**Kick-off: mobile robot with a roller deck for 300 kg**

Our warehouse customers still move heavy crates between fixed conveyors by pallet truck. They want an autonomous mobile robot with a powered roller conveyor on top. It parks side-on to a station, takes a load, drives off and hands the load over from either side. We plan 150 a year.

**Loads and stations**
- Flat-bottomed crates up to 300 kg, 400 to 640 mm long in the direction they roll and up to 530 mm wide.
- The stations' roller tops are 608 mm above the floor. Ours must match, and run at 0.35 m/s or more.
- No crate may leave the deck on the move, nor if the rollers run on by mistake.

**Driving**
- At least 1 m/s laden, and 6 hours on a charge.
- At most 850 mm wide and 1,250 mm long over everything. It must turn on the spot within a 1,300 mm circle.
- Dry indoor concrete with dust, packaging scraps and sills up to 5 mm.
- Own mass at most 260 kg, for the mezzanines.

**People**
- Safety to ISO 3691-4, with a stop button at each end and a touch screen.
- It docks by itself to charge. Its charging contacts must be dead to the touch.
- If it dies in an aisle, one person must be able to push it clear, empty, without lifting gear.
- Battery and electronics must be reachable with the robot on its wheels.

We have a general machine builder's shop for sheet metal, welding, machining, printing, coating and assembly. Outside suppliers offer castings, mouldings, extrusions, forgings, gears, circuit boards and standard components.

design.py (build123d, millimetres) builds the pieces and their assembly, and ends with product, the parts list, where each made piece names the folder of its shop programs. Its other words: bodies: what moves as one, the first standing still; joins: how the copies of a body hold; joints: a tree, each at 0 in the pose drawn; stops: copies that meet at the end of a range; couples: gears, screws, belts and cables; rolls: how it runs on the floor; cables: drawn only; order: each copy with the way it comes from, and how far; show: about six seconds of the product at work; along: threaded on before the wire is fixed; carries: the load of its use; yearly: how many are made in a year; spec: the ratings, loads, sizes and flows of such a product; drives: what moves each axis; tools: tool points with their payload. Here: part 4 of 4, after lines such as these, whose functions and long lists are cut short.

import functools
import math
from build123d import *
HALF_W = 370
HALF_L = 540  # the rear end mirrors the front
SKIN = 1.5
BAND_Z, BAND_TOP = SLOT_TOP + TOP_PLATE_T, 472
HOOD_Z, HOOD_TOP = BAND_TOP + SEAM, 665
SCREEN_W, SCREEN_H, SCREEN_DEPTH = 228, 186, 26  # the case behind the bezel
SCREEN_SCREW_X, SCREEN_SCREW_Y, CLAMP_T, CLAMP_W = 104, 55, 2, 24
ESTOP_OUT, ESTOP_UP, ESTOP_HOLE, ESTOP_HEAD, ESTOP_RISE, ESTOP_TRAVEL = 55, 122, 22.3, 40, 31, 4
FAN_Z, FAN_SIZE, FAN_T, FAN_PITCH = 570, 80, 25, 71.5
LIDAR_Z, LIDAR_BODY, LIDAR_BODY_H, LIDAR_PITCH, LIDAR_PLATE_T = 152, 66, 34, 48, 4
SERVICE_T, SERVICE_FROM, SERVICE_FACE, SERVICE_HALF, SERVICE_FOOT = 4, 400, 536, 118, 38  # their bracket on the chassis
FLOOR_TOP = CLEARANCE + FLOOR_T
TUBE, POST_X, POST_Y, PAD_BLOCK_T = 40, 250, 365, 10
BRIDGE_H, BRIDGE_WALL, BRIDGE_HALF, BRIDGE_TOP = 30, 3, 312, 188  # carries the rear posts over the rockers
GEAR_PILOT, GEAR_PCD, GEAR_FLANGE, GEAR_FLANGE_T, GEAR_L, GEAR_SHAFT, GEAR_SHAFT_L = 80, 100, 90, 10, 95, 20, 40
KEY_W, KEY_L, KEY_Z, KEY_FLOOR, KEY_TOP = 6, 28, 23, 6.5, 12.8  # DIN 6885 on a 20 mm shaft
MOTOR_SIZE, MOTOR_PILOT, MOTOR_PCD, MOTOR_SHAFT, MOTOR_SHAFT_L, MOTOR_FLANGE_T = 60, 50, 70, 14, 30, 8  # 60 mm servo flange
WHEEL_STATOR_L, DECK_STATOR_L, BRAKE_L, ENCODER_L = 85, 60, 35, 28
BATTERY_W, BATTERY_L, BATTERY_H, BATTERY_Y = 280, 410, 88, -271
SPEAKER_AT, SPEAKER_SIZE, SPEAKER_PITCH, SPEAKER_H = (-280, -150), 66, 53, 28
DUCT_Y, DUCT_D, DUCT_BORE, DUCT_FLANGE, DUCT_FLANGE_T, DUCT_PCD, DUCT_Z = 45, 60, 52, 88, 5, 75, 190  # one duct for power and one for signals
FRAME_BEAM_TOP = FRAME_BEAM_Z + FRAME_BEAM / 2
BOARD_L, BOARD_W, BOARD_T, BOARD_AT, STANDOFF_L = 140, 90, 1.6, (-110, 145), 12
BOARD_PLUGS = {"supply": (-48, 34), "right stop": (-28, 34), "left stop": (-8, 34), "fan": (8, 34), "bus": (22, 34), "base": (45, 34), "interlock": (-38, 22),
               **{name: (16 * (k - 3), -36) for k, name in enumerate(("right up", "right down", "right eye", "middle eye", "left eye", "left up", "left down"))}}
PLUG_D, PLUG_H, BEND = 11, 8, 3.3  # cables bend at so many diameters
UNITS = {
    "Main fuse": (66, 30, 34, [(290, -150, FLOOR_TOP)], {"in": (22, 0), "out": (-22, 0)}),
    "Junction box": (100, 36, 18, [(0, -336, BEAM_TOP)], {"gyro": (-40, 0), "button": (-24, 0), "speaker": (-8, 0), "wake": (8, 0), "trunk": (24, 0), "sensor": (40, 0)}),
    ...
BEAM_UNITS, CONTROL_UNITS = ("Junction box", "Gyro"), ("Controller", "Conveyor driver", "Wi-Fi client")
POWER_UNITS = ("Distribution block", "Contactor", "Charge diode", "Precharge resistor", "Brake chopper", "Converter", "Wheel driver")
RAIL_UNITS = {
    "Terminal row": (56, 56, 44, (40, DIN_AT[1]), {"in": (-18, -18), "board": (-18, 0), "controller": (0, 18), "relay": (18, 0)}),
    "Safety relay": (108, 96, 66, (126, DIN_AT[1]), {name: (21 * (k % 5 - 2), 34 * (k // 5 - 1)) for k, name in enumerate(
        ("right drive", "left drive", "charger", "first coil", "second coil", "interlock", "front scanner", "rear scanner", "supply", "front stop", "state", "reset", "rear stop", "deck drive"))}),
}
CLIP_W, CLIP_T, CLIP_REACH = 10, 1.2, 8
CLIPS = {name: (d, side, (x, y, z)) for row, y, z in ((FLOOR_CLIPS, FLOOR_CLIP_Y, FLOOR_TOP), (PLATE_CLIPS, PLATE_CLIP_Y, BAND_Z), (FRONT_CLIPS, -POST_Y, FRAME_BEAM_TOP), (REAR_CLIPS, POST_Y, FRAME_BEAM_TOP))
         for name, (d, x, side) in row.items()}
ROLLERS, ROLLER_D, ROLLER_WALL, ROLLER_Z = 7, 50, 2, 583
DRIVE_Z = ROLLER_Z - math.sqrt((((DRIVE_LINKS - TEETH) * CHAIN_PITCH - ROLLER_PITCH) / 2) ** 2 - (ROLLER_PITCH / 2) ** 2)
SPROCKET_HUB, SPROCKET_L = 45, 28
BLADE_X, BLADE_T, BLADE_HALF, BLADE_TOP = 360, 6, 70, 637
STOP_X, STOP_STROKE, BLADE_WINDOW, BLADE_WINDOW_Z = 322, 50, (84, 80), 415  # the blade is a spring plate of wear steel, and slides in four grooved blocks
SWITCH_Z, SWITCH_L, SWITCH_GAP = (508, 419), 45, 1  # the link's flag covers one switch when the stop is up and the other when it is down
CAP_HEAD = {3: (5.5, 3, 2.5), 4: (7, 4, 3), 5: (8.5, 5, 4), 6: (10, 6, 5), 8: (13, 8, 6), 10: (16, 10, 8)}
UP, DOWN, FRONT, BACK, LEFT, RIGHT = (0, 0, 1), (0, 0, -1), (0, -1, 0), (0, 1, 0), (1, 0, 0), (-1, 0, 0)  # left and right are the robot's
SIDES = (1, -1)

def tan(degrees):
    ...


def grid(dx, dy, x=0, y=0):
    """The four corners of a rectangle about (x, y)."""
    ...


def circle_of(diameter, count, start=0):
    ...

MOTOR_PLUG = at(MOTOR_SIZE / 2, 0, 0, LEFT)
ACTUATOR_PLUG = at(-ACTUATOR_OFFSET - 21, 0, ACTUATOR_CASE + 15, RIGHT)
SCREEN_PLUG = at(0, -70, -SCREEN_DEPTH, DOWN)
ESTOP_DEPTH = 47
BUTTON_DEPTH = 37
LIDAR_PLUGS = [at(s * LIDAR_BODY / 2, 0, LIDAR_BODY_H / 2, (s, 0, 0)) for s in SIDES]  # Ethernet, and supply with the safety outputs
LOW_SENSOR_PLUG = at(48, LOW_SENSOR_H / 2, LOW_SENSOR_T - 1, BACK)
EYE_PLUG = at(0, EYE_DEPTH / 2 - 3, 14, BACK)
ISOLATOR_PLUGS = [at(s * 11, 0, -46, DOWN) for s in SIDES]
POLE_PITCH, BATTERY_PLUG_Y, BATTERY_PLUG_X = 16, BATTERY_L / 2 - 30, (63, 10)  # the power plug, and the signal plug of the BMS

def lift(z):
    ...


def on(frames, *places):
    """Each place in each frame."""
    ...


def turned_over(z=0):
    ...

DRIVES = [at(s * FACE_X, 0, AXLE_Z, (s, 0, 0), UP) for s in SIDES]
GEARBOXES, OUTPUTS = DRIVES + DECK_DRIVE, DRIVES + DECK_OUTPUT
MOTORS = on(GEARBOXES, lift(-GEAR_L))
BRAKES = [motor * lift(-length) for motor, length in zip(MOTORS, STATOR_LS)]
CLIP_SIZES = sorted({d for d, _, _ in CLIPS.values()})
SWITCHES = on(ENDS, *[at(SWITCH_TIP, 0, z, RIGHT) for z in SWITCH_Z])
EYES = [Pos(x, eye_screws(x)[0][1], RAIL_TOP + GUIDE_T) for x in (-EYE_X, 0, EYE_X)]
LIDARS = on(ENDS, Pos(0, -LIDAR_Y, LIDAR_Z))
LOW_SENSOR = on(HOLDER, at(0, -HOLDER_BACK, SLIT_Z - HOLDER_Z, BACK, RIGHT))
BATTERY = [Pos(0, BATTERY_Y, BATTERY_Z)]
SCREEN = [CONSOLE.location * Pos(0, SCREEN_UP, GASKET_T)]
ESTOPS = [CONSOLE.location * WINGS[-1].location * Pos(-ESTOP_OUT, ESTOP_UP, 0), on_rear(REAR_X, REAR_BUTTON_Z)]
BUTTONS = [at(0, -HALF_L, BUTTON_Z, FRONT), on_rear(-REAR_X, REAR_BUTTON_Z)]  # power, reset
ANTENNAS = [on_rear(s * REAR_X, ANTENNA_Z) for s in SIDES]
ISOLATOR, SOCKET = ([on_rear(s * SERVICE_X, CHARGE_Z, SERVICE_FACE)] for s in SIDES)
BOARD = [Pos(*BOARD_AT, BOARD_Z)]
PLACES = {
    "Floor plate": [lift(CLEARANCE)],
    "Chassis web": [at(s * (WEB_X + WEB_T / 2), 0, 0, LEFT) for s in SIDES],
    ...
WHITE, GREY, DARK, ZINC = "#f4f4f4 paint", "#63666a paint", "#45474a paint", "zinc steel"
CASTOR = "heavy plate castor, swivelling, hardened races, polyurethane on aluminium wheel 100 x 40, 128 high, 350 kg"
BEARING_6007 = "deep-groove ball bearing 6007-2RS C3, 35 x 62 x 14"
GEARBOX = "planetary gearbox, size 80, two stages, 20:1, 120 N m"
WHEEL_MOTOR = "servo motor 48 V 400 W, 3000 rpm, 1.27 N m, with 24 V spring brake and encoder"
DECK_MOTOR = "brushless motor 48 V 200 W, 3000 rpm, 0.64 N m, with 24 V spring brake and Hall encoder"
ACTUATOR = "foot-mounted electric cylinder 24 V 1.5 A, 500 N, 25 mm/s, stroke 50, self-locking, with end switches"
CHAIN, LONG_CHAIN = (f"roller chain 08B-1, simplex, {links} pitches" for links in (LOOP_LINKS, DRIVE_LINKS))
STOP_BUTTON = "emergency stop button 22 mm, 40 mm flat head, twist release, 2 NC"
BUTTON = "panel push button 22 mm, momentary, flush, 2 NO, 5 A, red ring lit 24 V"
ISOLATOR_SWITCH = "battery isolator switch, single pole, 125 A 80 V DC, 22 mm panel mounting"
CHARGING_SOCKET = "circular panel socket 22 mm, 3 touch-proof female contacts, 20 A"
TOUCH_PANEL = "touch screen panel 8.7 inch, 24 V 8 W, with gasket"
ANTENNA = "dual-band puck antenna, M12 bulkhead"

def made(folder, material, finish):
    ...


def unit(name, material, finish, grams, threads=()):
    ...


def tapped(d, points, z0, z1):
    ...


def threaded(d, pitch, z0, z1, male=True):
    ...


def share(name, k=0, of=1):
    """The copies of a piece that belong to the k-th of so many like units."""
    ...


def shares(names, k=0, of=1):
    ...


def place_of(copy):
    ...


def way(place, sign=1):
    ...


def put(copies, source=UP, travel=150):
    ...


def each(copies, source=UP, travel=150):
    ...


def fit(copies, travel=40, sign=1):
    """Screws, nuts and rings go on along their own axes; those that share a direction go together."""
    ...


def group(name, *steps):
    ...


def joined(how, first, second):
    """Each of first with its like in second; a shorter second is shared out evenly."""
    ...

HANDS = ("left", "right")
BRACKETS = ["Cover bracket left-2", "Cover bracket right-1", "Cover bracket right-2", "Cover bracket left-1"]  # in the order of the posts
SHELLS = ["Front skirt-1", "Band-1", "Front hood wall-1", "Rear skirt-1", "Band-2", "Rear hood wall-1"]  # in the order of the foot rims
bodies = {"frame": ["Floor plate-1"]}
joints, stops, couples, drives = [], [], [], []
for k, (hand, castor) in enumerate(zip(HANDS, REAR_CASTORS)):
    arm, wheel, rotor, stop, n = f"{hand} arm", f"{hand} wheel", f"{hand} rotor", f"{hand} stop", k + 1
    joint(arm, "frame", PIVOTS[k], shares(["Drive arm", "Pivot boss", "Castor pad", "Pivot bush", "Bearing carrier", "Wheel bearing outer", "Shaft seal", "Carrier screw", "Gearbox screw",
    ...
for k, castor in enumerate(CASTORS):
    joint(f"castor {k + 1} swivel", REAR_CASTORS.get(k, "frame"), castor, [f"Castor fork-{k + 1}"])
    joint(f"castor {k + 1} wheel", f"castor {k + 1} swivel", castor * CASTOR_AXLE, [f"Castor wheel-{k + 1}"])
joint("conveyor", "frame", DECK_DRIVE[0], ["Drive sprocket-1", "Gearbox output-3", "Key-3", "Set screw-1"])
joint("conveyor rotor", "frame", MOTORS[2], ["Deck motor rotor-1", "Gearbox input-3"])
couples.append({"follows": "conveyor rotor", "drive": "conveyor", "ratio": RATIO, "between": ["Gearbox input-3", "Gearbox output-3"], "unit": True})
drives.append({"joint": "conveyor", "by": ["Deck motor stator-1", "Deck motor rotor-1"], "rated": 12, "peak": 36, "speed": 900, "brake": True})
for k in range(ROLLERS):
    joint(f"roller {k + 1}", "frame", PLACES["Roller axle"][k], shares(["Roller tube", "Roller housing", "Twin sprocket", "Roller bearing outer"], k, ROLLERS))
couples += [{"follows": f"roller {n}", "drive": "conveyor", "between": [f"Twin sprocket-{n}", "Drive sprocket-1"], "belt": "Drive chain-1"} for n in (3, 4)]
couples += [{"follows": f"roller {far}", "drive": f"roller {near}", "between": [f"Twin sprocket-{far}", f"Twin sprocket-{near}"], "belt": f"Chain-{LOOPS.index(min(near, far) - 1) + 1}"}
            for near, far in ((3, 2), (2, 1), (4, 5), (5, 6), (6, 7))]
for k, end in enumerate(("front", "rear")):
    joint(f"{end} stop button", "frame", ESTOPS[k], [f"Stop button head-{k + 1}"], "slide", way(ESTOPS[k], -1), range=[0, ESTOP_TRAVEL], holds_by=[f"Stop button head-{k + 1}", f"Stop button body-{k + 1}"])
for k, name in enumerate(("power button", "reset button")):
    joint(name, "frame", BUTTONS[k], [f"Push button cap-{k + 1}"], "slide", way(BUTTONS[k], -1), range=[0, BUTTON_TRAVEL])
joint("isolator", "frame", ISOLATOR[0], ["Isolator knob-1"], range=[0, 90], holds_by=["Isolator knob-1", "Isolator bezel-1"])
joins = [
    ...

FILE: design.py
    *[pair for name in ("Pivot boss", "Castor pad") for pair in joined("weld", share(name), share("Drive arm"))],
    *[pair for copies in (share("Post foot"), share("Post head"), BRACKETS) for pair in joined("weld", copies, share("Frame post"))],
    *joined("weld", share("Frame post"), share("Long beam")[::-1]),
    *joined("weld", share("Frame post"), share("Cross beam")[::-1] * 2),
    *joined("weld", share("Stand lug"), share("Long beam")),
    *joined("weld", share("Cross member") * 2, share("Roller rail")),
    *joined("weld", share("Cross member")[:2], "Motor hanger-1"),
    # The rims are held by TIG stitches, 15 in every 100, and not by whole seams; only the hoods' outer seams are welded through and ground
    *joined("weld", share("Foot rim"), SHELLS),
    *joined("weld", share("Top rim"), SHELLS[:2] + SHELLS[3:5]),
    *joined("weld", share("Hood pin"), share("Top rim")[1::2]),
    *joined("weld", ["Console-1", "Front hood top-1"], "Front hood wall-1"),
    ["Console-1", "Front hood top-1", "weld"], ["Rear hood top-1", "Rear hood wall-1", "weld"],
    *joined("weld", ["Guide-1", "Guide end left-1", "Guide end right-1"], "Chain guard-1"),
    ["Tray strip-1", "Debris tray-1", "weld"],
    # Screws in the drives, castors, rollers and stops are set with medium-strength threadlocker, and the jack screws have a nylon patch; neither has a join of its own
    *joined("press", share("Pivot bush"), share("Pivot boss")),
    *joined("press", share("Wheel bearing outer")[1::2], share("Bearing carrier")),
    *joined("glue", share("Wheel bearing outer")[::2], share("Bearing carrier")),  # retaining compound
    *joined("press", share("Wheel bearing inner"), share("Wheel shaft")),
    *joined("press", share("Shaft seal"), share("Bearing carrier")),
    *joined("press", share("Tyre"), share("Wheel hub")),
    *joined("press", share("Roller bearing outer")[::2], share("Roller housing")),
    *joined("press", share("Roller bearing outer")[1::2], share("Twin sprocket")),
    *[pair for name in ("Roller housing", "Twin sprocket") for pair in joined("press", share(name), share("Roller tube"))],
    *[pair for name in ("Dust cap", "Axle pin") for pair in joined("press", share(name), share("Roller axle"))],
    *joined("press", share("Board standoff"), "Control plate-1"),
    *joined("glue", ["Screen glass-1", "Screen gasket-1"], "Touch screen-1"),  # bonded by the panel's maker
    *joined("snap", share("Pivot circlip"), share("Pivot pin")),
    *joined("snap", share("Shaft circlip"), share("Wheel shaft")),
    *joined("snap", shares(RAIL_UNITS), "Mounting rail-1"),
]


def gearmotor(k, motor):
    """A motor into its gearbox, on the bench."""
    parts = shares([f"{motor} motor {part}" for part in ("stator", "rotor", "brake", "encoder")], *((k, 2) if k < 2 else (0, 1)))
    return [*put(shares(["Gearbox housing", "Gearbox input", "Gearbox output"], k, 3)), *put(f"Key-{k + 1}", Plane(OUTPUTS[k]).x_dir, 20),
            *put(parts, way(MOTORS[k], -1), 40), *fit(share("Motor screw", k, 3), 20)]


def wheel_drive(k):
    n, hand, out, back = k + 1, HANDS[k], way(DRIVES[k]), way(DRIVES[k], -1)
    mine = functools.partial(share, k=k, of=2)
    bearings = [shares(["Wheel bearing inner", "Wheel bearing outer"], 2 * k + i, 4) for i in (0, 1)]
    return [
        *group(f"{hand} wheel", put(mine("Wheel hub")), put(mine("Tyre"), out, 60)),
        # The shaft is pressed through the outboard bearing while a tube backs its inner ring; the inboard bearing is then pressed on by its inner ring, and its outer ring slides
        *group(f"{hand} wheel bearings", put(mine("Bearing carrier")), put(bearings[1], out, 30), put(mine("Shaft seal"), out, 20), put(mine("Wheel shaft"), out, 70),
               put(mine("Bearing spacer"), back, 35), put(bearings[0], back, 30), put(mine("Shaft circlip"), back, 15)),
        *group(f"{hand} gearmotor", gearmotor(k, "Wheel")),
        *group(f"{hand} drive", put(mine("Drive arm")), put(mine("Pivot boss"), out, 50), put(mine("Castor pad"), DOWN, 30), fit(mine("Pivot bush"), 30),
               put(f"@{hand} wheel bearings", out, 20), fit(mine("Carrier screw"), 60), put(f"@{hand} gearmotor", back, 50), fit(mine("Gearbox screw"), 30),
               put(f"@{hand} wheel", out, 60), fit(mine("Wheel screw"), 30)),
        *put(f"@{hand} drive", out, 380), *fit(mine("Pivot shim"), 80), *fit(mine("Pivot circlip"), 80),
    ]


def load_stop(k):
    hand, out = HANDS[k], (SIDES[k], 0, 0)
    mine = functools.partial(share, k=k, of=2)
    lower, upper = mine("Rod grommet")
    return [
        *group(f"{hand} stop", put(mine("Stop stand")), put(mine("Position switch"), (-SIDES[k], 0, 0), 40), fit(mine("Switch nut"), 40),
               put(shares(["Actuator housing", "Actuator rod"], k, 2), out, 100), fit(mine("Actuator screw"), 30),
               each([lower, f"Stop link-{k + 1}", upper], UP, 90), fit(mine("Rod washer"), 20), fit(mine("Rod screw"), 30), put(mine("Guide block"), out, 50), fit(mine("Guide block screw"), 25)),
        *put(f"@{hand} stop", out, 160), *fit(mine("Stand washer"), 50), *fit(mine("Stand screw"), 50), *fit(mine("Lug washer"), 80), *fit(mine("Lug screw"), 80),
        *put(mine("Stop blade"), UP, 200), *fit(mine("Link screw"), 25),
    ]


def roller(k):
    mine = functools.partial(share, k=k, of=ROLLERS)
    bearings = [shares(["Roller bearing inner", "Roller bearing outer"], 2 * k + i, 2 * ROLLERS) for i in (0, 1)]
    return group(f"roller {k + 1}", put(mine("Roller tube")), put(mine("Roller housing"), FRONT, 20), put(mine("Twin sprocket"), BACK, 20), put(bearings[0], FRONT, 15),
                 put(bearings[1], BACK, 15), put(mine("Roller axle"), BACK, 720), fit(mine("Dust cap"), 35), put(mine("Axle pin"), LEFT, 50))


def shell(k, *more):
    """A rolled wall and its foot rim."""
    inward = BACK if k < 3 else FRONT
    return [*put(SHELLS[k]), *put(f"Foot rim-{k + 1}", inward, 260), *[step for part in more for step in part]]


def panel_part(place, parts, nut):
    return [*put(parts, way(place), 60), *put(nut, way(place, -1), 45)]


def roundabout(copies, *moves):
    return [{"put": copies, "path": [list(move) for move in moves]}]


def foot_screws():
    """The inner rows come straight down; the outer ones go in under the posts' heads."""
    rows = [[copy for copy in share("Foot screw") if low < place_of(copy).position.Y < high] for low, high in ((-HALF_L, -POST_Y), (-POST_Y, POST_Y), (POST_Y, HALF_L))]
    return [*roundabout(rows[0], (0, 0, 30), (0, -100, 0)), *put(rows[1], UP, 380), *roundabout(rows[2], (0, 0, 30), (0, 100, 0))]


def button(k):
    return panel_part(BUTTONS[k], shares(["Push button body", "Push button cap"], k, 2), f"Push button nut-{k + 1}")


def stop_button(k):
    return panel_part(ESTOPS[k], shares(["Stop button body", "Stop button head"], k, 2), f"Stop button contacts-{k + 1}")


def clips(level):
    """The P-clips that stand on a plate at this height, and their screws."""
    bands, screws = ([copy for copy in shares(names) if 0 <= place_of(copy).position.Z - level < 5] for names in ([f"Cable clip {d}" for d in CLIP_SIZES], ["Clip screw", "Beam clip screw"]))
    return [*put(bands, UP, 130), *put(screws, UP, 130)]


# Each weldment goes away for its coat before anything is fitted to it, and each cable is laid with its clip
# The pads' threads, the holes of the posts' feet and heads, and those of the rails' feet are drilled through jig plates once their frames are welded.
# Service: rockers and main fuse come out behind the base's side covers, the battery behind the front skirt, the lidars under the lids, branch fuses, contactors, drivers and boards
# behind the hatches, and chains and rollers under the hoods.
order = [
    *put("Floor plate-1"), *each(shares(["Chassis web", "Outrigger", "Cover lug"])), *put(["Castor beam-1", "Service bracket-1"]),
    *group("bridge", put("Bridge-1"), put(share("Jack sleeve"), UP, 40)), *put("@bridge"), *put(shares(["Slot post", "Rear post"])), *put(share("Tapped pad")),
    *put("Pivot pin-1", LEFT, 700), *fit("Pivot sleeve", 220), *fit("Pivot screw", 220), *fit("Pivot set screw", 120),
    *wheel_drive(0), *wheel_drive(1), *fit("Jack screw", 50),
    *[step for k in range(4) for step in put(shares(["Castor plate", "Castor fork", "Castor wheel"], k, 4), DOWN, 130)], *fit("Castor screw", 100),
    *group("charging block", put("Charging block-1"), put(share("Pad sleeve"), BACK, 25), put(share("Charging pad"), BACK, 20), fit("Pad washer", 10), fit("Pad screw", 25)),
    *put("@charging block", BACK, 30), *fit("Charging block screw", 30),
    *put(["Isolator bezel-1", "Isolator knob-1"], BACK, 60), *roundabout(["Isolator body-1"], (0, -250, 0), (0, 0, 200)),
    *put("Charging socket-1", BACK, 60), *roundabout(["Charging socket nut-1"], (0, -250, 0), (0, 0, 200)), *clips(FLOOR_TOP),
    *put("Battery tray-1", FRONT, 500), *put("Battery clamp-1", UP, 170), *fit(share("Battery screw")[1::2], 170),
    *put("Battery-1", FRONT, 500), *put("Battery clamp-2", FRONT, 90), *fit(share("Battery screw")[::2], 170),
    *put(shares([*BEAM_UNITS, "Speaker", "Main fuse"]), UP, 170), *fit(shares(["Beam unit screw", "Speaker screw", "Fuse screw"]), 170),
    *[step for k, end in enumerate(("front", "rear")) for step in group(f"{end} lidar", put(f"Lidar-{k + 1}"), put(f"Lidar plate-{k + 1}", DOWN, 20), fit(share("Lidar screw", k, 2), 20))],
    *put(share("Levelling bush")), *put("@front lidar"), *put("@rear lidar"), *fit("Levelling screw", 130),
    *group("low sensor", put("Sensor holder-1"), put("Low obstacle sensor-1", way(LOW_SENSOR[0]), 20), fit(share("Holder screw")[4:], 20)),
    *group("front skirt", shell(0, put("Top rim-1", UP, 20), put("@low sensor", way(LOW_SENSOR[0]), 60), fit(share("Holder screw")[:4], 20), button(0))),
    *group("rear skirt", shell(3, put("Top rim-3", UP, 20))),
    *put("@front skirt", FRONT, 260), *put("@rear skirt", BACK, 260), *fit("Skirt screw"),
    *put(["Base lid-1", "Rear lid-1"], UP, 90), *fit("Lid screw"), *put("Base side cover-1", LEFT, 380), *put("Base side cover-2", RIGHT, 380), *fit("Side cover screw"),
    *put("Top plate-1"), *fit("Top plate screw"), *put(share("Cable duct")), *fit("Duct screw"),
    *group("power plate", put("Power plate-1"), put(shares(POWER_UNITS)), fit("Power unit screw", 90)),
    *group("control plate", put("Control plate-1"), put(share("Board standoff"), DOWN, 20), put(shares([*CONTROL_UNITS, "Mounting rail", "IO board"])),
           fit(shares(["Control unit screw", "Board screw"]), 60), put(shares(RAIL_UNITS), UP, 60)),
    *put(share("Plate spacer")), *put("@power plate"), *put("@control plate"), *fit(shares(["Power plate screw", "Control plate screw"]), 100), *clips(BAND_Z),
    *group("upper frame", put("Frame post-1"), put("Long beam-2"), put("Frame post-2"), put(share("Cross beam")), put(["Frame post-3", "Frame post-4"], LEFT, 30), put("Long beam-1"),
           put(share("Post foot"), DOWN, 20), put(share("Post head"), UP, 20), put(share("Stand lug"), UP, 40), put(BRACKETS[:2], RIGHT, 60), put(BRACKETS[2:], LEFT, 60)),
    *put("@upper frame", UP, 380), *foot_screws(), *clips(FRAME_BEAM_TOP), *load_stop(0), *load_stop(1),
    *[step for k in range(ROLLERS) for step in roller(k)],
    *group("deck motor", gearmotor(2, "Deck"), put("Motor plate-1", BACK, 50), fit("Deck gearbox screw", 25), put("Drive sprocket-1", BACK, 40), fit("Set screw", 20)),
    *group("tray", put("Debris tray-1"), put("Tray strip-1", UP, 50)),
    *group("deck", put("Roller rail-1"), put(share("Cross member"), FRONT, 20), put("Roller rail-2", FRONT, 20), put("Motor hanger-1", DOWN, 20),
           put("@tray"), fit("Tray screw", 110), put("@deck motor", BACK, 340), fit("Motor plate washer", 130), fit("Motor plate screw", 130),
           *[put(f"@roller {k + 1}", UP, 90) for k in range(ROLLERS)], put(share("Axle shim"), UP, 70), fit("Axle screw", 70),
           [{"put": [copy], "in_place": "threaded"} for copy in shares(["Chain", "Drive chain"])]),  # each is closed by its connecting link
    *put("@deck", UP, 300), *fit("Rail screw"),
    *group("rear guide", put("Chain guard-1"), put("Guide-1"), put(["Guide end left-1", "Guide end right-1"])), *put("@rear guide"),
    *put("Guide-2"), *put(["Guide end left-2", "Guide end right-2"]), *fit("Guide screw"), *put(share("Photo-eye"), BACK, 40), *put(share("Reflector"), FRONT, 40), *fit("Eye screw"),
    *group("front band", shell(1, put("Top rim-2", UP, 20), put(share("Hood pin", 0, 2), UP, 20))),
    *group("rear band", shell(4, put("Top rim-4", UP, 20), put(share("Hood pin", 1, 2), UP, 20))),
    *put("@front band", FRONT, 260), *put("@rear band", BACK, 260), *fit("Band screw", 420),
    *group("front hood", shell(2, put("Console-1", UP, 170), put("Front hood top-1", UP, 20), put(["Touch screen-1", "Screen glass-1", "Screen gasket-1"], way(SCREEN[0]), 50),
                               put(share("Screen clamp"), way(SCREEN[0], -1), 35), fit("Screen screw", 15), stop_button(0))),
    *group("rear hood", shell(5, put("Rear hood top-1", UP, 20), stop_button(1), button(1), *[panel_part(ANTENNAS[k], f"Antenna-{k + 1}", f"Antenna nut-{k + 1}") for k in (0, 1)],
                              put("Fan-1", FRONT, 60), fit("Fan screw"), fit("Fan nut", 20))),
    *put("@front hood", UP, 210), *put("@rear hood", UP, 210), *fit("Shell screw"),
    *put(["Service hatch-1", "Side panel-1"], LEFT, 40), *put(["Service hatch-2", "Side panel-2"], RIGHT, 40), *fit("Panel screw"),
]


def socket(name, port, k=0):
    """The top of a plug on an electrical unit."""
    table = {**UNITS, **RAIL_UNITS}[name]
    return PLACES[name][k] * Pos(*table[4][port], table[2] + PLUG_H)


def header(port, along=0):
    return BOARD[0] * Pos(*BOARD_PLUGS[port], BOARD_T + 7) * Pos(along, 0, 0)


def mouth(place):
    return place * lift(PLUG_H)


def lead(place, d):
    """The first corner of a cable that leaves a plug along its axis."""
    return (place * lift(BEND * d + 3)).position


def cable(d, colour, start, end, *via, body="frame"):
    """From plug to plug. It leaves each plug along its axis; from one that looks up, it rises to the height of its route. via: the route's corners, or only its height."""
    radius = BEND * d
    heights = [p[2] if isinstance(p, tuple) else p for p in via]
    leads = [Vector(p.position.X, p.position.Y, z) if way(p)[2] > 0.99 else lead(p, d) for p, z in ((start, heights[0]), (end, heights[-1]))]
    path = [start.position, leads[0], *[Vector(p) for p in via if isinstance(p, tuple)], leads[1], end.position]
    through = [(path[0], (path[1] - path[0]).normalized())]
    for a, b, c in zip(path, path[1:], path[2:]):
        before, after = (b - a).normalized(), (c - b).normalized()
        back = radius * tan(before.get_angle(after) / 2)
        if back > 0.5:
            through += [(b - before * back, before), (b + after * back, after)]
    through.append((path[-1], after))
    return {"d": d, "finish": f"{colour} rubber", "through": [[body if k < 2 else "frame", [round(v, 2) for v in p], [round(v, 4) for v in t]] for k, (p, t) in enumerate(through)]}


def duct(y, lane, below, above):
    """The two corners of a route up one of a duct's nine lanes."""
    dx, dy = [(0, 0), *circle_of(DUCT_BORE - 14, 8)][lane]
    return (dx, y + dy, below), (dx, y + dy, above)


def clipped(name, heading):
    """The two corners of a route either side of its P-clip; heading: +1 toward the rear."""
    d, _, (x, y, z) = CLIPS[name]
    return [(x, y + s * heading * (BEND * d + CLIP_W), z + CLIP_T + d / 2) for s in (-1, 1)]


def hung(name, place, low, height):
    """A hood's lead: from its plug down in a loop to low, up through its clip on the cross beam, and down to height."""
    top = lead(place, CLIPS[name][0])
    outer, inner = clipped(name, -math.copysign(1, top.Y))
    return (top.X, top.Y, low), (*outer[:2], low), outer, inner, (*inner[:2], height)


def eye_lead(name, height):
    """A photo-eye's lead: down behind the rear rail, through its clip on the top plate, and up to height."""
    (x, _, z), inner = clipped(name, -1)
    return (x, EYE_LEAD_Y, EYE_LEAD_Z), (x, EYE_LEAD_Y, z), inner, (*inner[:2], height)


power_duct, signal_duct = (functools.partial(duct, s * DUCT_Y) for s in (-1, 1))
block, junction, diode, contactor, driver, controller, deck_driver, relay, terminals = (functools.partial(socket, name) for name in (
    "Distribution block", "Junction box", "Charge diode", "Contactor", "Wheel driver", "Controller", "Conveyor driver", "Safety relay", "Terminal row"))
motor_plugs = [mouth(brake * lift(15) * MOTOR_PLUG) for brake in BRAKES]
encoder_plugs = [mouth(brake * lift(-BRAKE_L - ENCODER_L / 2) * MOTOR_PLUG) for brake in BRAKES]
isolator_plugs = [mouth(ISOLATOR[0] * place) for place in ISOLATOR_PLUGS]
plus, minus, battery_data, battery_switch = on(BATTERY, *[Pos(x + s * POLE_PITCH / 2, BATTERY_PLUG_Y, BATTERY_H + PLUG_H - 2) for x in BATTERY_PLUG_X for s in SIDES])
pad_studs = [screw * lift(CAP_HEAD[5][1]) for screw in PLACES["Pad screw"]]
lidar_plugs = [mouth(place) for place in on(LIDARS, *LIDAR_PLUGS)]
screen_plug, fan_plug = mouth(SCREEN[0] * SCREEN_PLUG), mouth(PLACES["Fan"][0] * lift(FAN_T))
stop_plugs = [place * turned_over(-ESTOP_DEPTH) for place in ESTOPS]
button_plugs = [place * turned_over(-BUTTON_DEPTH) for place in BUTTONS]
antenna_plugs = [place * turned_over(-14) for place in ANTENNAS]
actuator_plugs = [mouth(place * ACTUATOR_PLUG) for place in PLACES["Actuator housing"]]
switch_plugs = on(SWITCHES, lift(SWITCH_L))
eye_plugs = [mouth(eye * EYE_PLUG) for eye in EYES]
EYE_LEAD_Y, EYE_LEAD_Z = 424, eye_plugs[0].position.Z

# Supply rails
#   48 V pack, 50 A and 100 A for 10 s: plus > 80 A fuse > 125 A isolator > distribution block, and minus straight to the block, on 16 mm2 single cores.
#   All loads together draw 33 A rated and 87 A at their peaks. The pack's CAN lead gives the controller charge, current and cell temperatures.
#   48 V drives: block > contactor 1 > contactor 2 > the block's switched bar, on 10 mm2 single cores; contactor 2 closes 0.5 s late, once the resistor across it has charged the drivers.
#   From that bar's branch fuses and the minus bar to both wheel drivers (11 A rated, 33 A for seconds, 2 x 2.5 mm2), the conveyor driver (5.5 A, 16 A for seconds, 2 x 1.5 mm2)
#   and the chopper, which burns what braking gives back when the pack is full or cut off.
#   48 V charge: pads (25 A, 6 mm2) > diode > contactor 3 > block, and hand socket (15 A) > diode > block, each on a branch fuse. The diodes keep pads and socket dead toward the outside;
#   their voltage-present contact tells the safety relay, and through it the controller, that a charger is on: the wheels stay off, and the I/O board closes contactor 3. The dock's contacts are sprung.
#   24 V logic, 10 A: converter > fused terminals > controller, safety relay and I/O board. The controller feeds screen, Wi-Fi client and the drivers' logic; the safety relay feeds the scanners.
#   24 V brakes, 1.5 A: only through a safe contact of the safety relay, in its three yellow drive leads.
# Loads and inputs
#   Each motor: its driver's motor socket; its encoder and brake: the driver's feedback socket. The brakes close without current.
#   Both stop buttons and both scanners' OSSD pairs (two channels each), and the reset button: the safety relay. With no software of the controller in the way, it takes away the three drivers'
#   torque (STO) and brake supply, drops contactors 1 and 2, whose mirror contacts it watches, and opens the loop that feeds the stop cylinders (1.5 A each).
#   The brakes, 1.3 N m each, then stop the laden robot from 1.26 m/s in 0.65 m.
#   The safety relay picks the scanners' protective fields from both wheels' speed and direction: 1.2 m in the way of travel, 0.3 m under 0.3 m/s, and under 0.1 m/s one that
#   leaves out the charger or the station. A speed above that of the field in use trips it.
#   The yellow leads have 8 x 0.14 mm2. To a wheel driver: two STO channels, brake supply, 0 V and the encoder output's two pairs. To a scanner: 24 V, 0 V, the OSSD pair and two pairs that pick the field.
#   Power button, through the junction box: one pole switches the pack on at its BMS; the other is read by the I/O board, and the controller shuts down and has the BMS switch off.
#   The I/O board's plugs are JST: supply VH 2-way, right stop cylinder XH 2-way, left one XH 5-way with two contacts used, their loop through the safety relay XH 4-way, sensors XH 3-way, trunk XH 8-way, fan PH 2-way, CAN PH 3-way
#   A stop counts as up only while its upper switch is made and its lower one is not, and the reverse for down; the middle eye slows a load to a creep before the far eye halts it.
#   Gyro, speaker and low sensor: the junction box, whose trunk ends on the I/O board.
#   The hoods' leads hang in loops that let a hood rise 340 or more, and the front skirt's let it come 250 forward, before they are unplugged.
cables = [
    cable(8, "red", plus, socket("Main fuse", "in"), 160, 94),
    cable(8, "red", socket("Main fuse", "out"), isolator_plugs[1], 146, (152, -156, 120), (106, 108, 148), *clipped("fused", 1)),
    cable(8, "red", isolator_plugs[0], block("in"), *clipped("isolated", -1), (44, 68, 140), *power_duct(1, 182, 364)),
    cable(8, "black", minus, block("minus"), *power_duct(8, 160, 340), 366),
    cable(6, "red", block("converter"), socket("Converter", "in"), 376),
    cable(7, "red", block("drives"), contactor("in", 0), 366),
    cable(7, "red", contactor("out", 0), contactor("in", 1), (110, -274, 366)),
    cable(7, "red", contactor("out", 1), block("switched"), 366),
    cable(4, "red", contactor("in", 1), socket("Precharge resistor", "in"), 356),
    cable(4, "red", socket("Precharge resistor", "out"), contactor("out", 1), 356),
    cable(7, "red", block("left"), driver("supply", 0), 384),
    cable(7, "red", block("right"), driver("supply", 1), 400),
    cable(6, "red", block("chopper"), socket("Brake chopper", "bus"), 374),
    cable(6, "red", block("conveyor"), deck_driver("supply"), 406),
    cable(6, "red", pad_studs[1], diode("pad"), *clipped("plus pad", -1), (-2, 0, 172), *power_duct(3, 184, 346)),
    cable(6, "red", diode("pad out"), contactor("in", 2), 366),
    cable(6, "red", contactor("out", 2), block("charge"), 362),
    cable(6, "black", pad_studs[2], block("return"), *clipped("minus pad", -1), (-24, 198, 78), *power_duct(0, 184, 382)),
    cable(8, "red", SOCKET[0] * turned_over(-26), diode("socket"), *clipped("socket", -1), (-74, 230, 62), *power_duct(4, 180, 388)),
    cable(6, "red", diode("socket out"), block("socket"), 350),
    cable(7, "orange", motor_plugs[0], driver("motor", 0), (30, -72, 168), *power_duct(7, 190, 384), body="left arm"),
    cable(7, "orange", motor_plugs[1], driver("motor", 1), (-64, -74, 148), *power_duct(6, 184, 284), 402, body="right arm"),
    cable(6, "green", encoder_plugs[0], driver("feedback", 0), (80, -6, 158), (62, -48, 140), *power_duct(2, 170, 396), body="left arm"),
    cable(6, "green", encoder_plugs[1], driver("feedback", 1), (18, -56, 142), *power_duct(5, 190, 380), body="right arm"),
    cable(7, "orange", motor_plugs[2], deck_driver("motor"), DRIVE_Z),
    cable(6, "green", encoder_plugs[2], deck_driver("feedback"), DRIVE_Z),
    cable(5, "purple", controller("wheels"), driver("bus in", 0), 418),
    cable(5, "purple", driver("bus out", 0), driver("bus in", 1), 376),
    cable(4, "purple", controller("conveyor"), deck_driver("bus"), 348),
    cable(4, "purple", controller("board"), header("bus"), 348),
    cable(4, "purple", battery_data, controller("battery"), 136, *signal_duct(7, 188, 352)),
    cable(6, "blue", socket("Converter", "out"), terminals("in"), 404),
    cable(4, "blue", terminals("relay"), relay("supply"), 392),
    cable(5, "blue", terminals("controller"), controller("supply"), 358),
    cable(5, "blue", terminals("board"), header("supply"), 370),
    cable(5, "yellow", relay("left drive"), driver("safety", 0), 418),
    cable(5, "yellow", relay("right drive"), driver("safety", 1), 388),
    cable(5, "yellow", relay("deck drive"), deck_driver("safety"), 380),
    cable(4, "yellow", relay("first coil"), contactor("coil", 0), 392),
    cable(4, "yellow", relay("second coil"), contactor("coil", 1), 376),
    cable(4, "yellow", relay("charger"), diode("live"), 376),
    cable(4, "yellow", relay("state"), controller("safety"), 376),
    cable(5, "yellow", relay("interlock"), header("interlock"), (-56, 168, 380), 306),
    cable(5, "yellow", lidar_plugs[1], relay("front scanner"), (-72, -236, 176), *signal_duct(5, 184, 382)),
    cable(5, "yellow", lidar_plugs[3], relay("rear scanner"), (52, 370, 150), *signal_duct(0, 184, 392)),
    cable(4, "yellow", stop_plugs[0], relay("front stop"), *hung("front stop", stop_plugs[0], 330, 464)),
    cable(4, "yellow", stop_plugs[1], relay("rear stop"), *hung("rear stop", stop_plugs[1], 330, 464)),
    cable(4, "yellow", button_plugs[1], relay("reset"), *hung("reset", button_plugs[1], 330, 346), 378),
    cable(6, "green", lidar_plugs[0], controller("front lidar"), (56, -262, 184), *signal_duct(1, 182, 362)),
    cable(6, "green", lidar_plugs[2], controller("rear lidar"), (-58, 362, 146), *signal_duct(3, 182, 354)),
    cable(6, "green", screen_plug, controller("screen"), *hung("screen", screen_plug, 330, 432)),
    cable(5, "green", controller("radio"), socket("Wi-Fi client", "net"), 352),
    cable(4, "black", antenna_plugs[0], socket("Wi-Fi client", "left"), *hung("left antenna", antenna_plugs[0], 326, 476), 318),
    cable(4, "black", antenna_plugs[1], socket("Wi-Fi client", "right"), *hung("right antenna", antenna_plugs[1], 324, 334)),
    cable(4, "black", fan_plug, header("fan"), *hung("fan", fan_plug, 330, 358), 376),
    cable(6, "grey", junction("trunk"), header("base", 6), (28, -300, 184), *signal_duct(2, 142, 318)),
    cable(4, "grey", header("base", -6), contactor("coil", 2), 314, (120, -84, 360), 352),
    cable(4, "grey", socket("Gyro", "bus"), junction("gyro"), 178),
    cable(4, "grey", button_plugs[0], junction("button"), (-244, -478, 178)),
    cable(4, "grey", junction("wake"), battery_switch, 178),
    cable(4, "grey", mouth(PLACES["Speaker"][0] * lift(SPEAKER_H)), junction("speaker"), 76, (-82, -212, 182)),
    cable(4, "grey", mouth(LOW_SENSOR[0] * LOW_SENSOR_PLUG), junction("sensor"), 188, (320, -414, 124), (136, -422, 184)),
    cable(4, "black", actuator_plugs[0], header("left stop"), 338),
    cable(4, "black", actuator_plugs[1], header("right stop"), 316),
    cable(4, "grey", switch_plugs[0], header("left up"), 348),
    cable(4, "grey", switch_plugs[1], header("left down"), 358),
    cable(4, "grey", switch_plugs[2], header("right up"), 336),
    cable(4, "grey", switch_plugs[3], header("right down"), 304),
    cable(4, "grey", eye_plugs[0], header("right eye"), (-202, 416, EYE_LEAD_Z), *eye_lead("right eye", 298), (-186, 208, 312)),
    cable(4, "grey", eye_plugs[1], header("middle eye"), *eye_lead("middle eye", 298), (-6, 204, 312)),
    cable(4, "grey", eye_plugs[2], header("left eye"), (294, 380, EYE_LEAD_Z), *eye_lead("left eye", 324)),
]

product = {
    "name": "Warehouse AMR with roller conveyor, 300 kg",
    "yearly": 150,
    "pieces": {
        "Floor plate": made("floor_plate", "mild steel S235", DARK),
        "Chassis web": made("chassis_web", "mild steel S235", DARK),
        "Outrigger": made("outrigger", "mild steel S235", DARK),
        "Cover lug": made("cover_lug", "mild steel S235", DARK),
        "Castor beam": made("castor_beam", "mild steel S235", DARK),
        "Bridge": made("bridge", "mild steel S235", DARK),
        "Jack sleeve": {**made("jack_sleeve", "mild steel S235", DARK), "threads": threaded(10, 1.5, 0, BRIDGE_H, male=False)},
        "Jack screw": {"bought": "ISO4026 M10x40"},
        "Service bracket": made("service_bracket", "mild steel S235", DARK),
        "Slot post": made("slot_post", "mild steel S235", DARK),
        "Rear post": made("rear_post", "mild steel S235", DARK),
        "Tapped pad": {**made("tapped_pad", "mild steel S235", DARK), "threads": threaded(10, 1.5, 0, PAD_BLOCK_T, male=False)},
        "Castor plate": unit(CASTOR, "zinc steel", "zinc steel", 470),
        "Castor fork": unit(CASTOR, "zinc steel", "zinc steel", 450),
        "Castor wheel": unit(CASTOR, "polyurethane", "#8c2a20 plastic", 480),
        "Castor screw": {"bought": "ISO4762 M8x14"},
        "Drive arm": made("drive_arm", "structural steel S355", ZINC),
        "Pivot boss": made("pivot_boss", "mild steel S235", ZINC),
        "Castor pad": made("castor_pad", "structural steel S355", ZINC),
        "Pivot pin": made("pivot_pin", "hardened shaft steel", "steel"),
        "Pivot sleeve": made("pivot_sleeve", "aluminium 6061-T6", "aluminium"),
        "Pivot set screw": {"bought": "ISO4026 M6x8"},
        "Pivot shim": unit("shim ring DIN 988 35 x 45 x 1", "spring steel", "steel", 5),
        "Pivot bush": unit("flanged sintered bronze bush 35 x 41 x 25", "sintered bronze", "bronze", 70),
        "Pivot circlip": unit("external circlip DIN 471 35 x 1.5", "spring steel", "blackened steel", 4),
        "Pivot screw": {"bought": "ISO4762 M5x14"},
        "Bearing carrier": made("bearing_carrier", "aluminium 6061-T6", "aluminium"),
        "Bearing spacer": made("bearing_spacer", "free-cutting steel 11SMnPb30", "steel"),
        "Wheel shaft": made("wheel_shaft", "steel C45", "blackened steel"),
        "Wheel hub": made("wheel_hub", "aluminium 6061-T6", "aluminium"),
        "Tyre": unit("polyurethane press-on tyre 160 x 50 x 130, 400 kg", "polyurethane", "#d98a1e plastic", 560),
        "Wheel bearing inner": unit(BEARING_6007, "bearing steel", "steel", 55),
        "Wheel bearing outer": unit(BEARING_6007, "bearing steel", "steel", 100),
        "Shaft seal": unit("radial shaft seal DIN 3760 A 45 x 62 x 8", "rubber NBR", "black rubber", 16),
        "Shaft circlip": unit("external circlip DIN 471 35 x 1.5", "spring steel", "blackened steel", 4),
        "Carrier screw": {"bought": "ISO4762 M6x20"},
        "Wheel screw": {"bought": "ISO4762 M8x20"},

        "Gearbox housing": unit(GEARBOX, "steel", "blackened steel", 1600, tapped(5, circle_of(MOTOR_PCD, 4, 45), -GEAR_L, 12 - GEAR_L)),
        "Gearbox input": unit(GEARBOX, "steel", "steel", 200),
        "Gearbox output": unit(GEARBOX, "steel", "steel", 800),
        "Key": unit("parallel key DIN 6885 A 6 x 6 x 28", "steel C45", "steel", 8),
        "Gearbox screw": {"bought": "ISO4762 M6x20"},
        "Deck gearbox screw": {"bought": "ISO4762 M6x16"},
        "Wheel motor stator": unit(WHEEL_MOTOR, "aluminium", "black paint", 950),
        "Wheel motor rotor": unit(WHEEL_MOTOR, "steel", "steel", 380),
        "Wheel motor brake": unit(WHEEL_MOTOR, "steel", "aluminium", 420),
        "Wheel motor encoder": unit(WHEEL_MOTOR, "pa6", "black plastic", 90),
        "Deck motor stator": unit(DECK_MOTOR, "aluminium", "black paint", 650),
        "Deck motor rotor": unit(DECK_MOTOR, "steel", "steel", 270),
        "Deck motor brake": unit(DECK_MOTOR, "steel", "aluminium", 420),
        "Deck motor encoder": unit(DECK_MOTOR, "pa6", "black plastic", 70),
        "Motor screw": {"bought": "ISO4762 M5x16"},
        "Battery tray": made("battery_tray", "galvanised steel DX51D", ZINC),
        "Battery clamp": made("battery_clamp", "galvanised steel DX51D", ZINC),
        "Battery": unit("LiFePO4 battery pack 51.2 V 23 Ah, 50 A, 100 A for 10 s, with BMS protection, thermistors, CAN and an on/off input", "steel", "blue paint", 12500),
        "Battery screw": {"bought": "ISO4762 M5x8"},
        "Power plate": made("power_plate", "aluminium 5052-H32", "aluminium"),
        "Control plate": made("control_plate", "aluminium 5052-H32", "aluminium"),
        "Plate spacer": unit("aluminium spacer, plain, M4 x 8", "aluminium", "aluminium", 0.8),
        "Power plate screw": {"bought": "ISO4762 M4x20"},
        "Control plate screw": {"bought": "ISO4762 M4x20"},
        "Wheel driver": unit("low-voltage servo driver 48 V, 15 A rated, 45 A peak, CANopen, with safe torque off, an encoder output and a separately fed brake output", "aluminium", "black paint", 480),
        "Converter": unit("DC-DC converter 48 V to 24 V, 10 A, 240 W, with fused output", "aluminium", "aluminium", 560),
        "Contactor": unit("DC contactor 100 A, 24 V coil with suppressor, mirror contact", "pa6", "black plastic", 190),
        "Main fuse": unit("bolt-in fuse 80 A 80 V DC in a covered holder", "pa6", "black plastic", 90),
        "Distribution block": unit("covered distribution block, 3 bars of 125 A, with branch fuses", "pa6", "grey plastic", 300),
        "Charge diode": unit("twin ideal-diode module 80 V 40 A, with a voltage-present contact", "aluminium", "black paint", 160),
        "Precharge resistor": unit("aluminium-housed wirewound resistor 22 ohm 50 W", "aluminium", "gold", 35),
        "Brake chopper": unit("braking chopper 48 V, clamps at 60 V, with 2 ohm resistor, 100 W, 1800 W peak, and thermal cut-out", "aluminium", "aluminium", 520),
        "Junction box": unit("passive sensor distributor box, 5 ports and trunk, 24 V", "pa6", "yellow plastic", 90),
        "Gyro": unit("inertial measurement unit with yaw gyro, CAN, 24 V 1 W", "aluminium", "red paint", 70),
        "Controller": unit("fanless AMR navigation controller 24 V 20 W, Ethernet and CAN", "aluminium", "black paint", 950),
        "Conveyor driver": unit("brushless motor driver 48 V, 6 A rated, 18 A peak, CANopen, with safe torque off and a separately fed brake output", "aluminium", "black paint", 320),
        "Wi-Fi client": unit("industrial Wi-Fi client, dual band, 24 V passive PoE 5 W", "aluminium", "grey paint", 220),
        "Terminal row": unit("fused distribution terminals 24 V for 35 mm rail", "pa6", "grey plastic", 150),
        "Safety relay": unit("programmable safety relay PL e, 24 V 5 W, 12 safe inputs, speed monitor for 2 encoders, 4 safe outputs of 2 A, 8 signal outputs, 2 safe contacts, manual reset, for 35 mm rail", "pa6", "yellow plastic", 480),
        "Power unit screw": {"bought": "ISO4762 M4x6"},
        "Beam unit screw": {"bought": "ISO4762 M4x6"},
        "Fuse screw": {"bought": "ISO4762 M4x6"},
        "Control unit screw": {"bought": "ISO4762 M4x6"},
        "Mounting rail": unit("mounting rail EN 60715 35 x 7.5, 200 long", "zinc steel", "zinc steel", 68),
        "IO board": made("io_board", "FR4", "green"),
        "Board standoff": {"bought": "STANDOFF M3x12"},
        "Board screw": {"bought": "ISO4762 M3x6"},
        "Speaker": unit("voice warning speaker 66 mm with amplifier, 24 V 5 W", "steel", "black paint", 140),
        "Speaker screw": {"bought": "ISO4762 M4x6"},
        "Lidar": unit("safety lidar scanner 275 degrees, PL d, 3 m protective field, 4 field sets on two input pairs, two OSSD outputs, Ethernet, 24 V 4 W", "aluminium", "black plastic", 670, tapped(4, grid(LIDAR_PITCH, LIDAR_PITCH), 0, 9)),
        "Lidar plate": made("lidar_plate", "aluminium 5052-H32", "black anodised aluminium"),
        "Lidar screw": {"bought": "ISO4762 M4x10"},
        "Levelling bush": unit("polyurethane spring sleeve 13 x 5.3, 14 free and 12 fitted, 90 Shore A", "rubber", "red rubber", 2),
        "Levelling screw": {"bought": "ISO4762 M5x25"},
        "Front skirt": made("front_skirt", "steel DC01", GREY),
        "Rear skirt": made("rear_skirt", "steel DC01", GREY),
        "Foot rim": made("foot_rim", "mild steel S235", GREY),
        "Top rim": made("top_rim", "mild steel S235", GREY),
        "Skirt screw": {"bought": "ISO7380 M5x8"},
        "Base lid": made("base_lid", "aluminium 5052-H32", GREY),
        "Rear lid": made("rear_lid", "aluminium 5052-H32", GREY),
        "Lid screw": {"bought": "ISO7380 M3x8", "finish": "zinc steel"},
        "Base side cover": made("base_side_cover", "aluminium 5052-H32", GREY),
        "Side cover screw": {"bought": "ISO7380 M5x8"},
        "Sensor holder": made("sensor_holder", "PA12", "black plastic"),
        "Low obstacle sensor": unit("line-laser obstacle sensor 24 V 2 W", "abs", "black plastic", 45),
        "Holder screw": {"bought": "TAPPING 2.9x9.5", "finish": "blackened steel"},
        "Push button body": unit(BUTTON, "stainless steel 304", "#d9b3b0 paint", 30, threaded(22, 1, 0, -16)),
        "Push button cap": unit(BUTTON, "stainless steel 304", "stainless steel", 5),
        "Push button nut": unit(BUTTON, "nickel brass", "nickel", 5, threaded(22, 1, 0, 3, male=False)),
        "Charging block": made("charging_block", "acetal (POM)", "black plastic"),
        "Charging pad": made("charging_pad", "copper", "silver"),
        "Pad sleeve": unit("brass spacer, plain, 8 x 5.3 x 9", "brass", "brass", 2),
        "Pad washer": {"bought": "ISO7089 M5"},
        "Pad screw": {"bought": "ISO4762 M5x16"},
        "Charging block screw": {"bought": "ISO4762 M4x20"},
        "Isolator bezel": unit(ISOLATOR_SWITCH, "pa6", "yellow plastic", 14, threaded(22, 1.5, 0, -12)),
        "Isolator knob": unit(ISOLATOR_SWITCH, "pa6", "red plastic", 8),
        "Isolator body": unit(ISOLATOR_SWITCH, "pa6", "black plastic", 130, threaded(22, 1.5, -SERVICE_T, -13, male=False)),
        "Charging socket": unit(CHARGING_SOCKET, "zinc", "nickel", 45, threaded(22, 1, 0, -14)),
        "Charging socket nut": unit(CHARGING_SOCKET, "zinc", "nickel", 6, threaded(22, 1, 0, 4, male=False)),
        "Top plate": made("top_plate", "aluminium 6061-T6", DARK),
        "Top plate screw": {"bought": "ISO4762 M10x20"},
        "Cable duct": made("cable_duct", "acetal (POM)", "black plastic"),
        "Duct screw": {"bought": "ISO4762 M4x12"},
        "Post foot": made("post_foot", "mild steel S235", DARK),
        "Frame post": made("frame_post", "mild steel S235", DARK),
        "Post head": made("post_head", "mild steel S235", DARK),
        "Long beam": made("long_beam", "mild steel S235", DARK),
        "Cross beam": made("cross_beam", "mild steel S235", DARK),
        "Cover bracket left": made("cover_bracket_left", "mild steel S235", DARK),
        "Cover bracket right": made("cover_bracket_right", "mild steel S235", DARK),
        "Foot screw": {"bought": "ISO4762 M8x16"},
        "Stop stand": made("stop_stand", "structural steel S355", ZINC),
        "Stop blade": made("stop_blade", "wear steel 450 HB", GREY),
        "Stop link": made("stop_link", "mild steel S235", ZINC),
        "Link screw": {"bought": "ISO7380 M5x10"},
        "Rod grommet": unit("half of a two-piece anti-vibration grommet, 24 x 6 for a 16 hole, with a bonded steel sleeve for M8", "rubber", "black rubber", 4),
        "Rod washer": {"bought": "ISO7089 M8"},
        "Guide block": made("guide_block", "phosphor bronze", "bronze"),
        "Guide block screw": {"bought": "ISO4762 M6x20"},
        "Rod screw": {"bought": "ISO7380 M8x25"},
        "Actuator housing": unit(ACTUATOR, "aluminium", "aluminium", 750),
        "Actuator rod": unit(ACTUATOR, "stainless steel", "chrome", 200, threaded(8, 1.25, 0, -16, male=False)),
        "Actuator screw": {"bought": "ISO4762 M5x12"},
        "Position switch": unit("inductive proximity switch M8, flush, 2 mm range, PNP, 24 V", "nickel brass", "nickel", 14, threaded(8, 1, 0, SWITCH_L - 8)),
        "Switch nut": {"bought": "ISO4035 M8x1"},
        "Stand washer": {"bought": "ISO7089 M8"},
        "Stand screw": {"bought": "ISO4762 M8x16"},
        "Stand lug": made("stand_lug", "mild steel S235", DARK),
        "Lug washer": {"bought": "ISO7089 M8"},
        "Lug screw": {"bought": "ISO4762 M8x20"},
        "Cable clip 4": unit("nylon P-clip 4 mm, 10 wide, M4, black", "pa6", "black plastic", 0.55),
        "Cable clip 6": unit("nylon P-clip 6 mm, 10 wide, M4, black", "pa6", "black plastic", 0.65),
        "Cable clip 8": unit("nylon P-clip 8 mm, 10 wide, M4, black", "pa6", "black plastic", 0.75),
        "Clip screw": {"bought": "ISO7380 M4x6"},
        "Beam clip screw": {"bought": "TAPPING 4.2x9.5"},
        "Roller rail": made("roller_rail", "mild steel S235", DARK),
        "Cross member": made("cross_member", "mild steel S235", DARK),
        "Motor hanger": made("motor_hanger", "mild steel S235", DARK),
        "Motor plate": made("motor_plate", "mild steel S235", ZINC),
        "Motor plate washer": {"bought": "ISO7089 M6"},
        "Motor plate screw": {"bought": "ISO4762 M6x14"},
        "Drive sprocket": unit("finished-bore hub sprocket for 08B chain, z15, bore 20 with keyway and M6 set screw hole", "steel C45", "steel", 341, [{"male": False, "d": 6, "pitch": 1, "from": [SPROCKET_HUB / 2, 0, -SPROCKET_L / 2], "to": [KEY_TOP, 0, -SPROCKET_L / 2]}]),
        "Set screw": {"bought": "ISO4026 M6x8"},
        "Debris tray": made("debris_tray", "aluminium 5052-H32", DARK),
        "Tray strip": made("tray_strip", "aluminium 5052-H32", DARK),
        "Tray screw": {"bought": "ISO7380 M3x6"},
        "Roller tube": made("roller_tube", "mild steel S235", ZINC),
        "Roller housing": made("roller_housing", "mild steel S235", ZINC),
        "Twin sprocket": made("twin_sprocket", "case-hardening steel 16MnCr5", ZINC),
        "Roller bearing inner": {"bought": "BEARING 6002"},
        "Roller bearing outer": {"bought": "BEARING 6002"},
        "Roller axle": made("roller_axle", "steel C45", "blackened steel"),
        "Dust cap": made("dust_cap", "acetal (POM)", "black plastic"),
        "Axle shim": unit("shim ring DIN 988 8 x 14 x 1.5", "spring steel", "steel", 1.2),
        "Axle pin": unit("slotted spring pin ISO 8752 4 x 26", "spring steel", "blackened steel", 1.5),
        "Axle screw": {"bought": "ISO4762 M8x16"},
        "Chain": unit(CHAIN, "steel", "steel", 285),
        "Drive chain": unit(LONG_CHAIN, "steel", "blackened steel", 427),
        "Rail screw": {"bought": "ISO4762 M8x12"},
        "Guide": made("guide", "steel DC01", WHITE),
        "Guide end left": made("guide_end_left", "steel DC01", WHITE),
        "Guide end right": made("guide_end_right", "steel DC01", WHITE),
        "Chain guard": made("chain_guard", "steel DC01", WHITE),
        "Guide screw": {"bought": "ISO4762 M4x8"},
        "Photo-eye": unit("retro-reflective photoelectric sensor, PNP, 24 V", "abs", "black plastic", 20),
        "Reflector": unit("corner-cube reflector block 32 x 22", "acrylic", "black plastic", 12),
        "Eye screw": {"bought": "ISO4762 M3x25"},
        "Band": made("band", "steel DC01", WHITE),
        "Band screw": {"bought": "ISO4762 M5x10"},
        "Hood pin": made("hood_pin", "mild steel S235", GREY),
        "Front hood wall": made("front_hood_wall", "steel DC01", WHITE),
        "Rear hood wall": made("rear_hood_wall", "steel DC01", WHITE),
        "Front hood top": made("front_hood_top", "steel DC01", WHITE),
        "Rear hood top": made("rear_hood_top", "steel DC01", WHITE),
        "Console": made("console", "steel DC01", WHITE),
        "Touch screen": unit(TOUCH_PANEL, "abs", "#3f4042 plastic", 1050, tapped(4, grid(2 * SCREEN_SCREW_X, 2 * SCREEN_SCREW_Y), -SCREEN_DEPTH, 9 - SCREEN_DEPTH)),
        "Screen glass": unit(TOUCH_PANEL, "glass", "#303133 paint", 90),
        "Screen gasket": unit(TOUCH_PANEL, "foam", "black rubber", 3),
        "Screen clamp": made("screen_clamp", "galvanised steel DX51D", ZINC),
        "Screen screw": {"bought": "ISO4762 M4x8"},
        "Stop button body": unit(STOP_BUTTON, "pa6", "#b8300c plastic", 14, threaded(22, 1.5, 0, -13)),
        "Stop button head": unit(STOP_BUTTON, "pa6", "#f03c08 plastic", 16),
        "Stop button contacts": unit(STOP_BUTTON, "pa6", "grey plastic", 32, threaded(22, 1.5, -SKIN, -14, male=False)),
        "Antenna": unit(ANTENNA, "abs", "black plastic", 35, threaded(12, 1, 0, -14)),
        "Antenna nut": unit(ANTENNA, "nickel brass", "nickel", 4, threaded(12, 1, 0, 4, male=False)),
        "Fan": unit("axial fan 80 x 25, 24 V 2 W, with plug JST PHR-2", "pbt", "black plastic", 85),
        "Fan screw": {"bought": "ISO7380 M4x35"},
        "Fan nut": {"bought": "ISO10511 M4"},
        "Shell screw": {"bought": "ISO7380 M4x6"},
        "Service hatch": made("service_hatch", "steel DC01", WHITE),
        "Side panel": made("side_panel", "steel DC01", WHITE),
        "Panel screw": {"bought": "ISO7380 M4x6"},
    },
    "bodies": bodies, "joins": joins, "joints": joints, "stops": stops, "couples": couples, "drives": drives, "cables": cables, "order": order,
    "rolls": {"along": list(FRONT), "wheels": [[f"{hand} wheel", f"Tyre-{k + 1}"] for k, hand in enumerate(HANDS)] + [[f"castor {n} wheel", f"Castor wheel-{n}"] for n in range(1, 5)]},
    "tools": [{"on": "Roller axle-4", "at": [0, 0, ROLLER_Z + ROLLER_D / 2], "payload_kg": 300}],  # the load lies on three rollers or more
    "carries": [{"on": share("Roller tube"), "newtons": 2943}],
    "show": [{"move": {"roll": 500}, "seconds": 1.5}, {"move": {"left stop": -STOP_STROKE}, "seconds": 0.6}, {"move": {"conveyor": 720}, "seconds": 1.2, "steady": True},
             {"move": {"left stop": 0, "right stop": -STOP_STROKE}, "seconds": 0.6}, {"move": {"conveyor": 1440}, "seconds": 1.2, "steady": True},
             {"move": {"right stop": 0}, "seconds": 0.6}, {"move": {"roll": 0}, "seconds": 1.3}],
    "spec": {"size": [2 * HALF_L + ESTOP_RISE, 2 * HALF_W, HOOD_TOP],  # over the rear stop button
             "volts": 51.2, "watts": 170, "run_hours": 6,  # the mean draw of a shift
             "loads": [*[{"joint": f"{hand} wheel", "newton_metres": 72} for hand in HANDS], {"joint": "conveyor", "newton_metres": 36},
                       {"on": "Stop blade-1", "newtons": 4500, "way": list(LEFT), "at": [BLADE_X - BLADE_T, 0, BLADE_TOP - 10]}],  # 300 kg that strikes it unbraked at 0.39 m/s
             "grams": 200000},
}
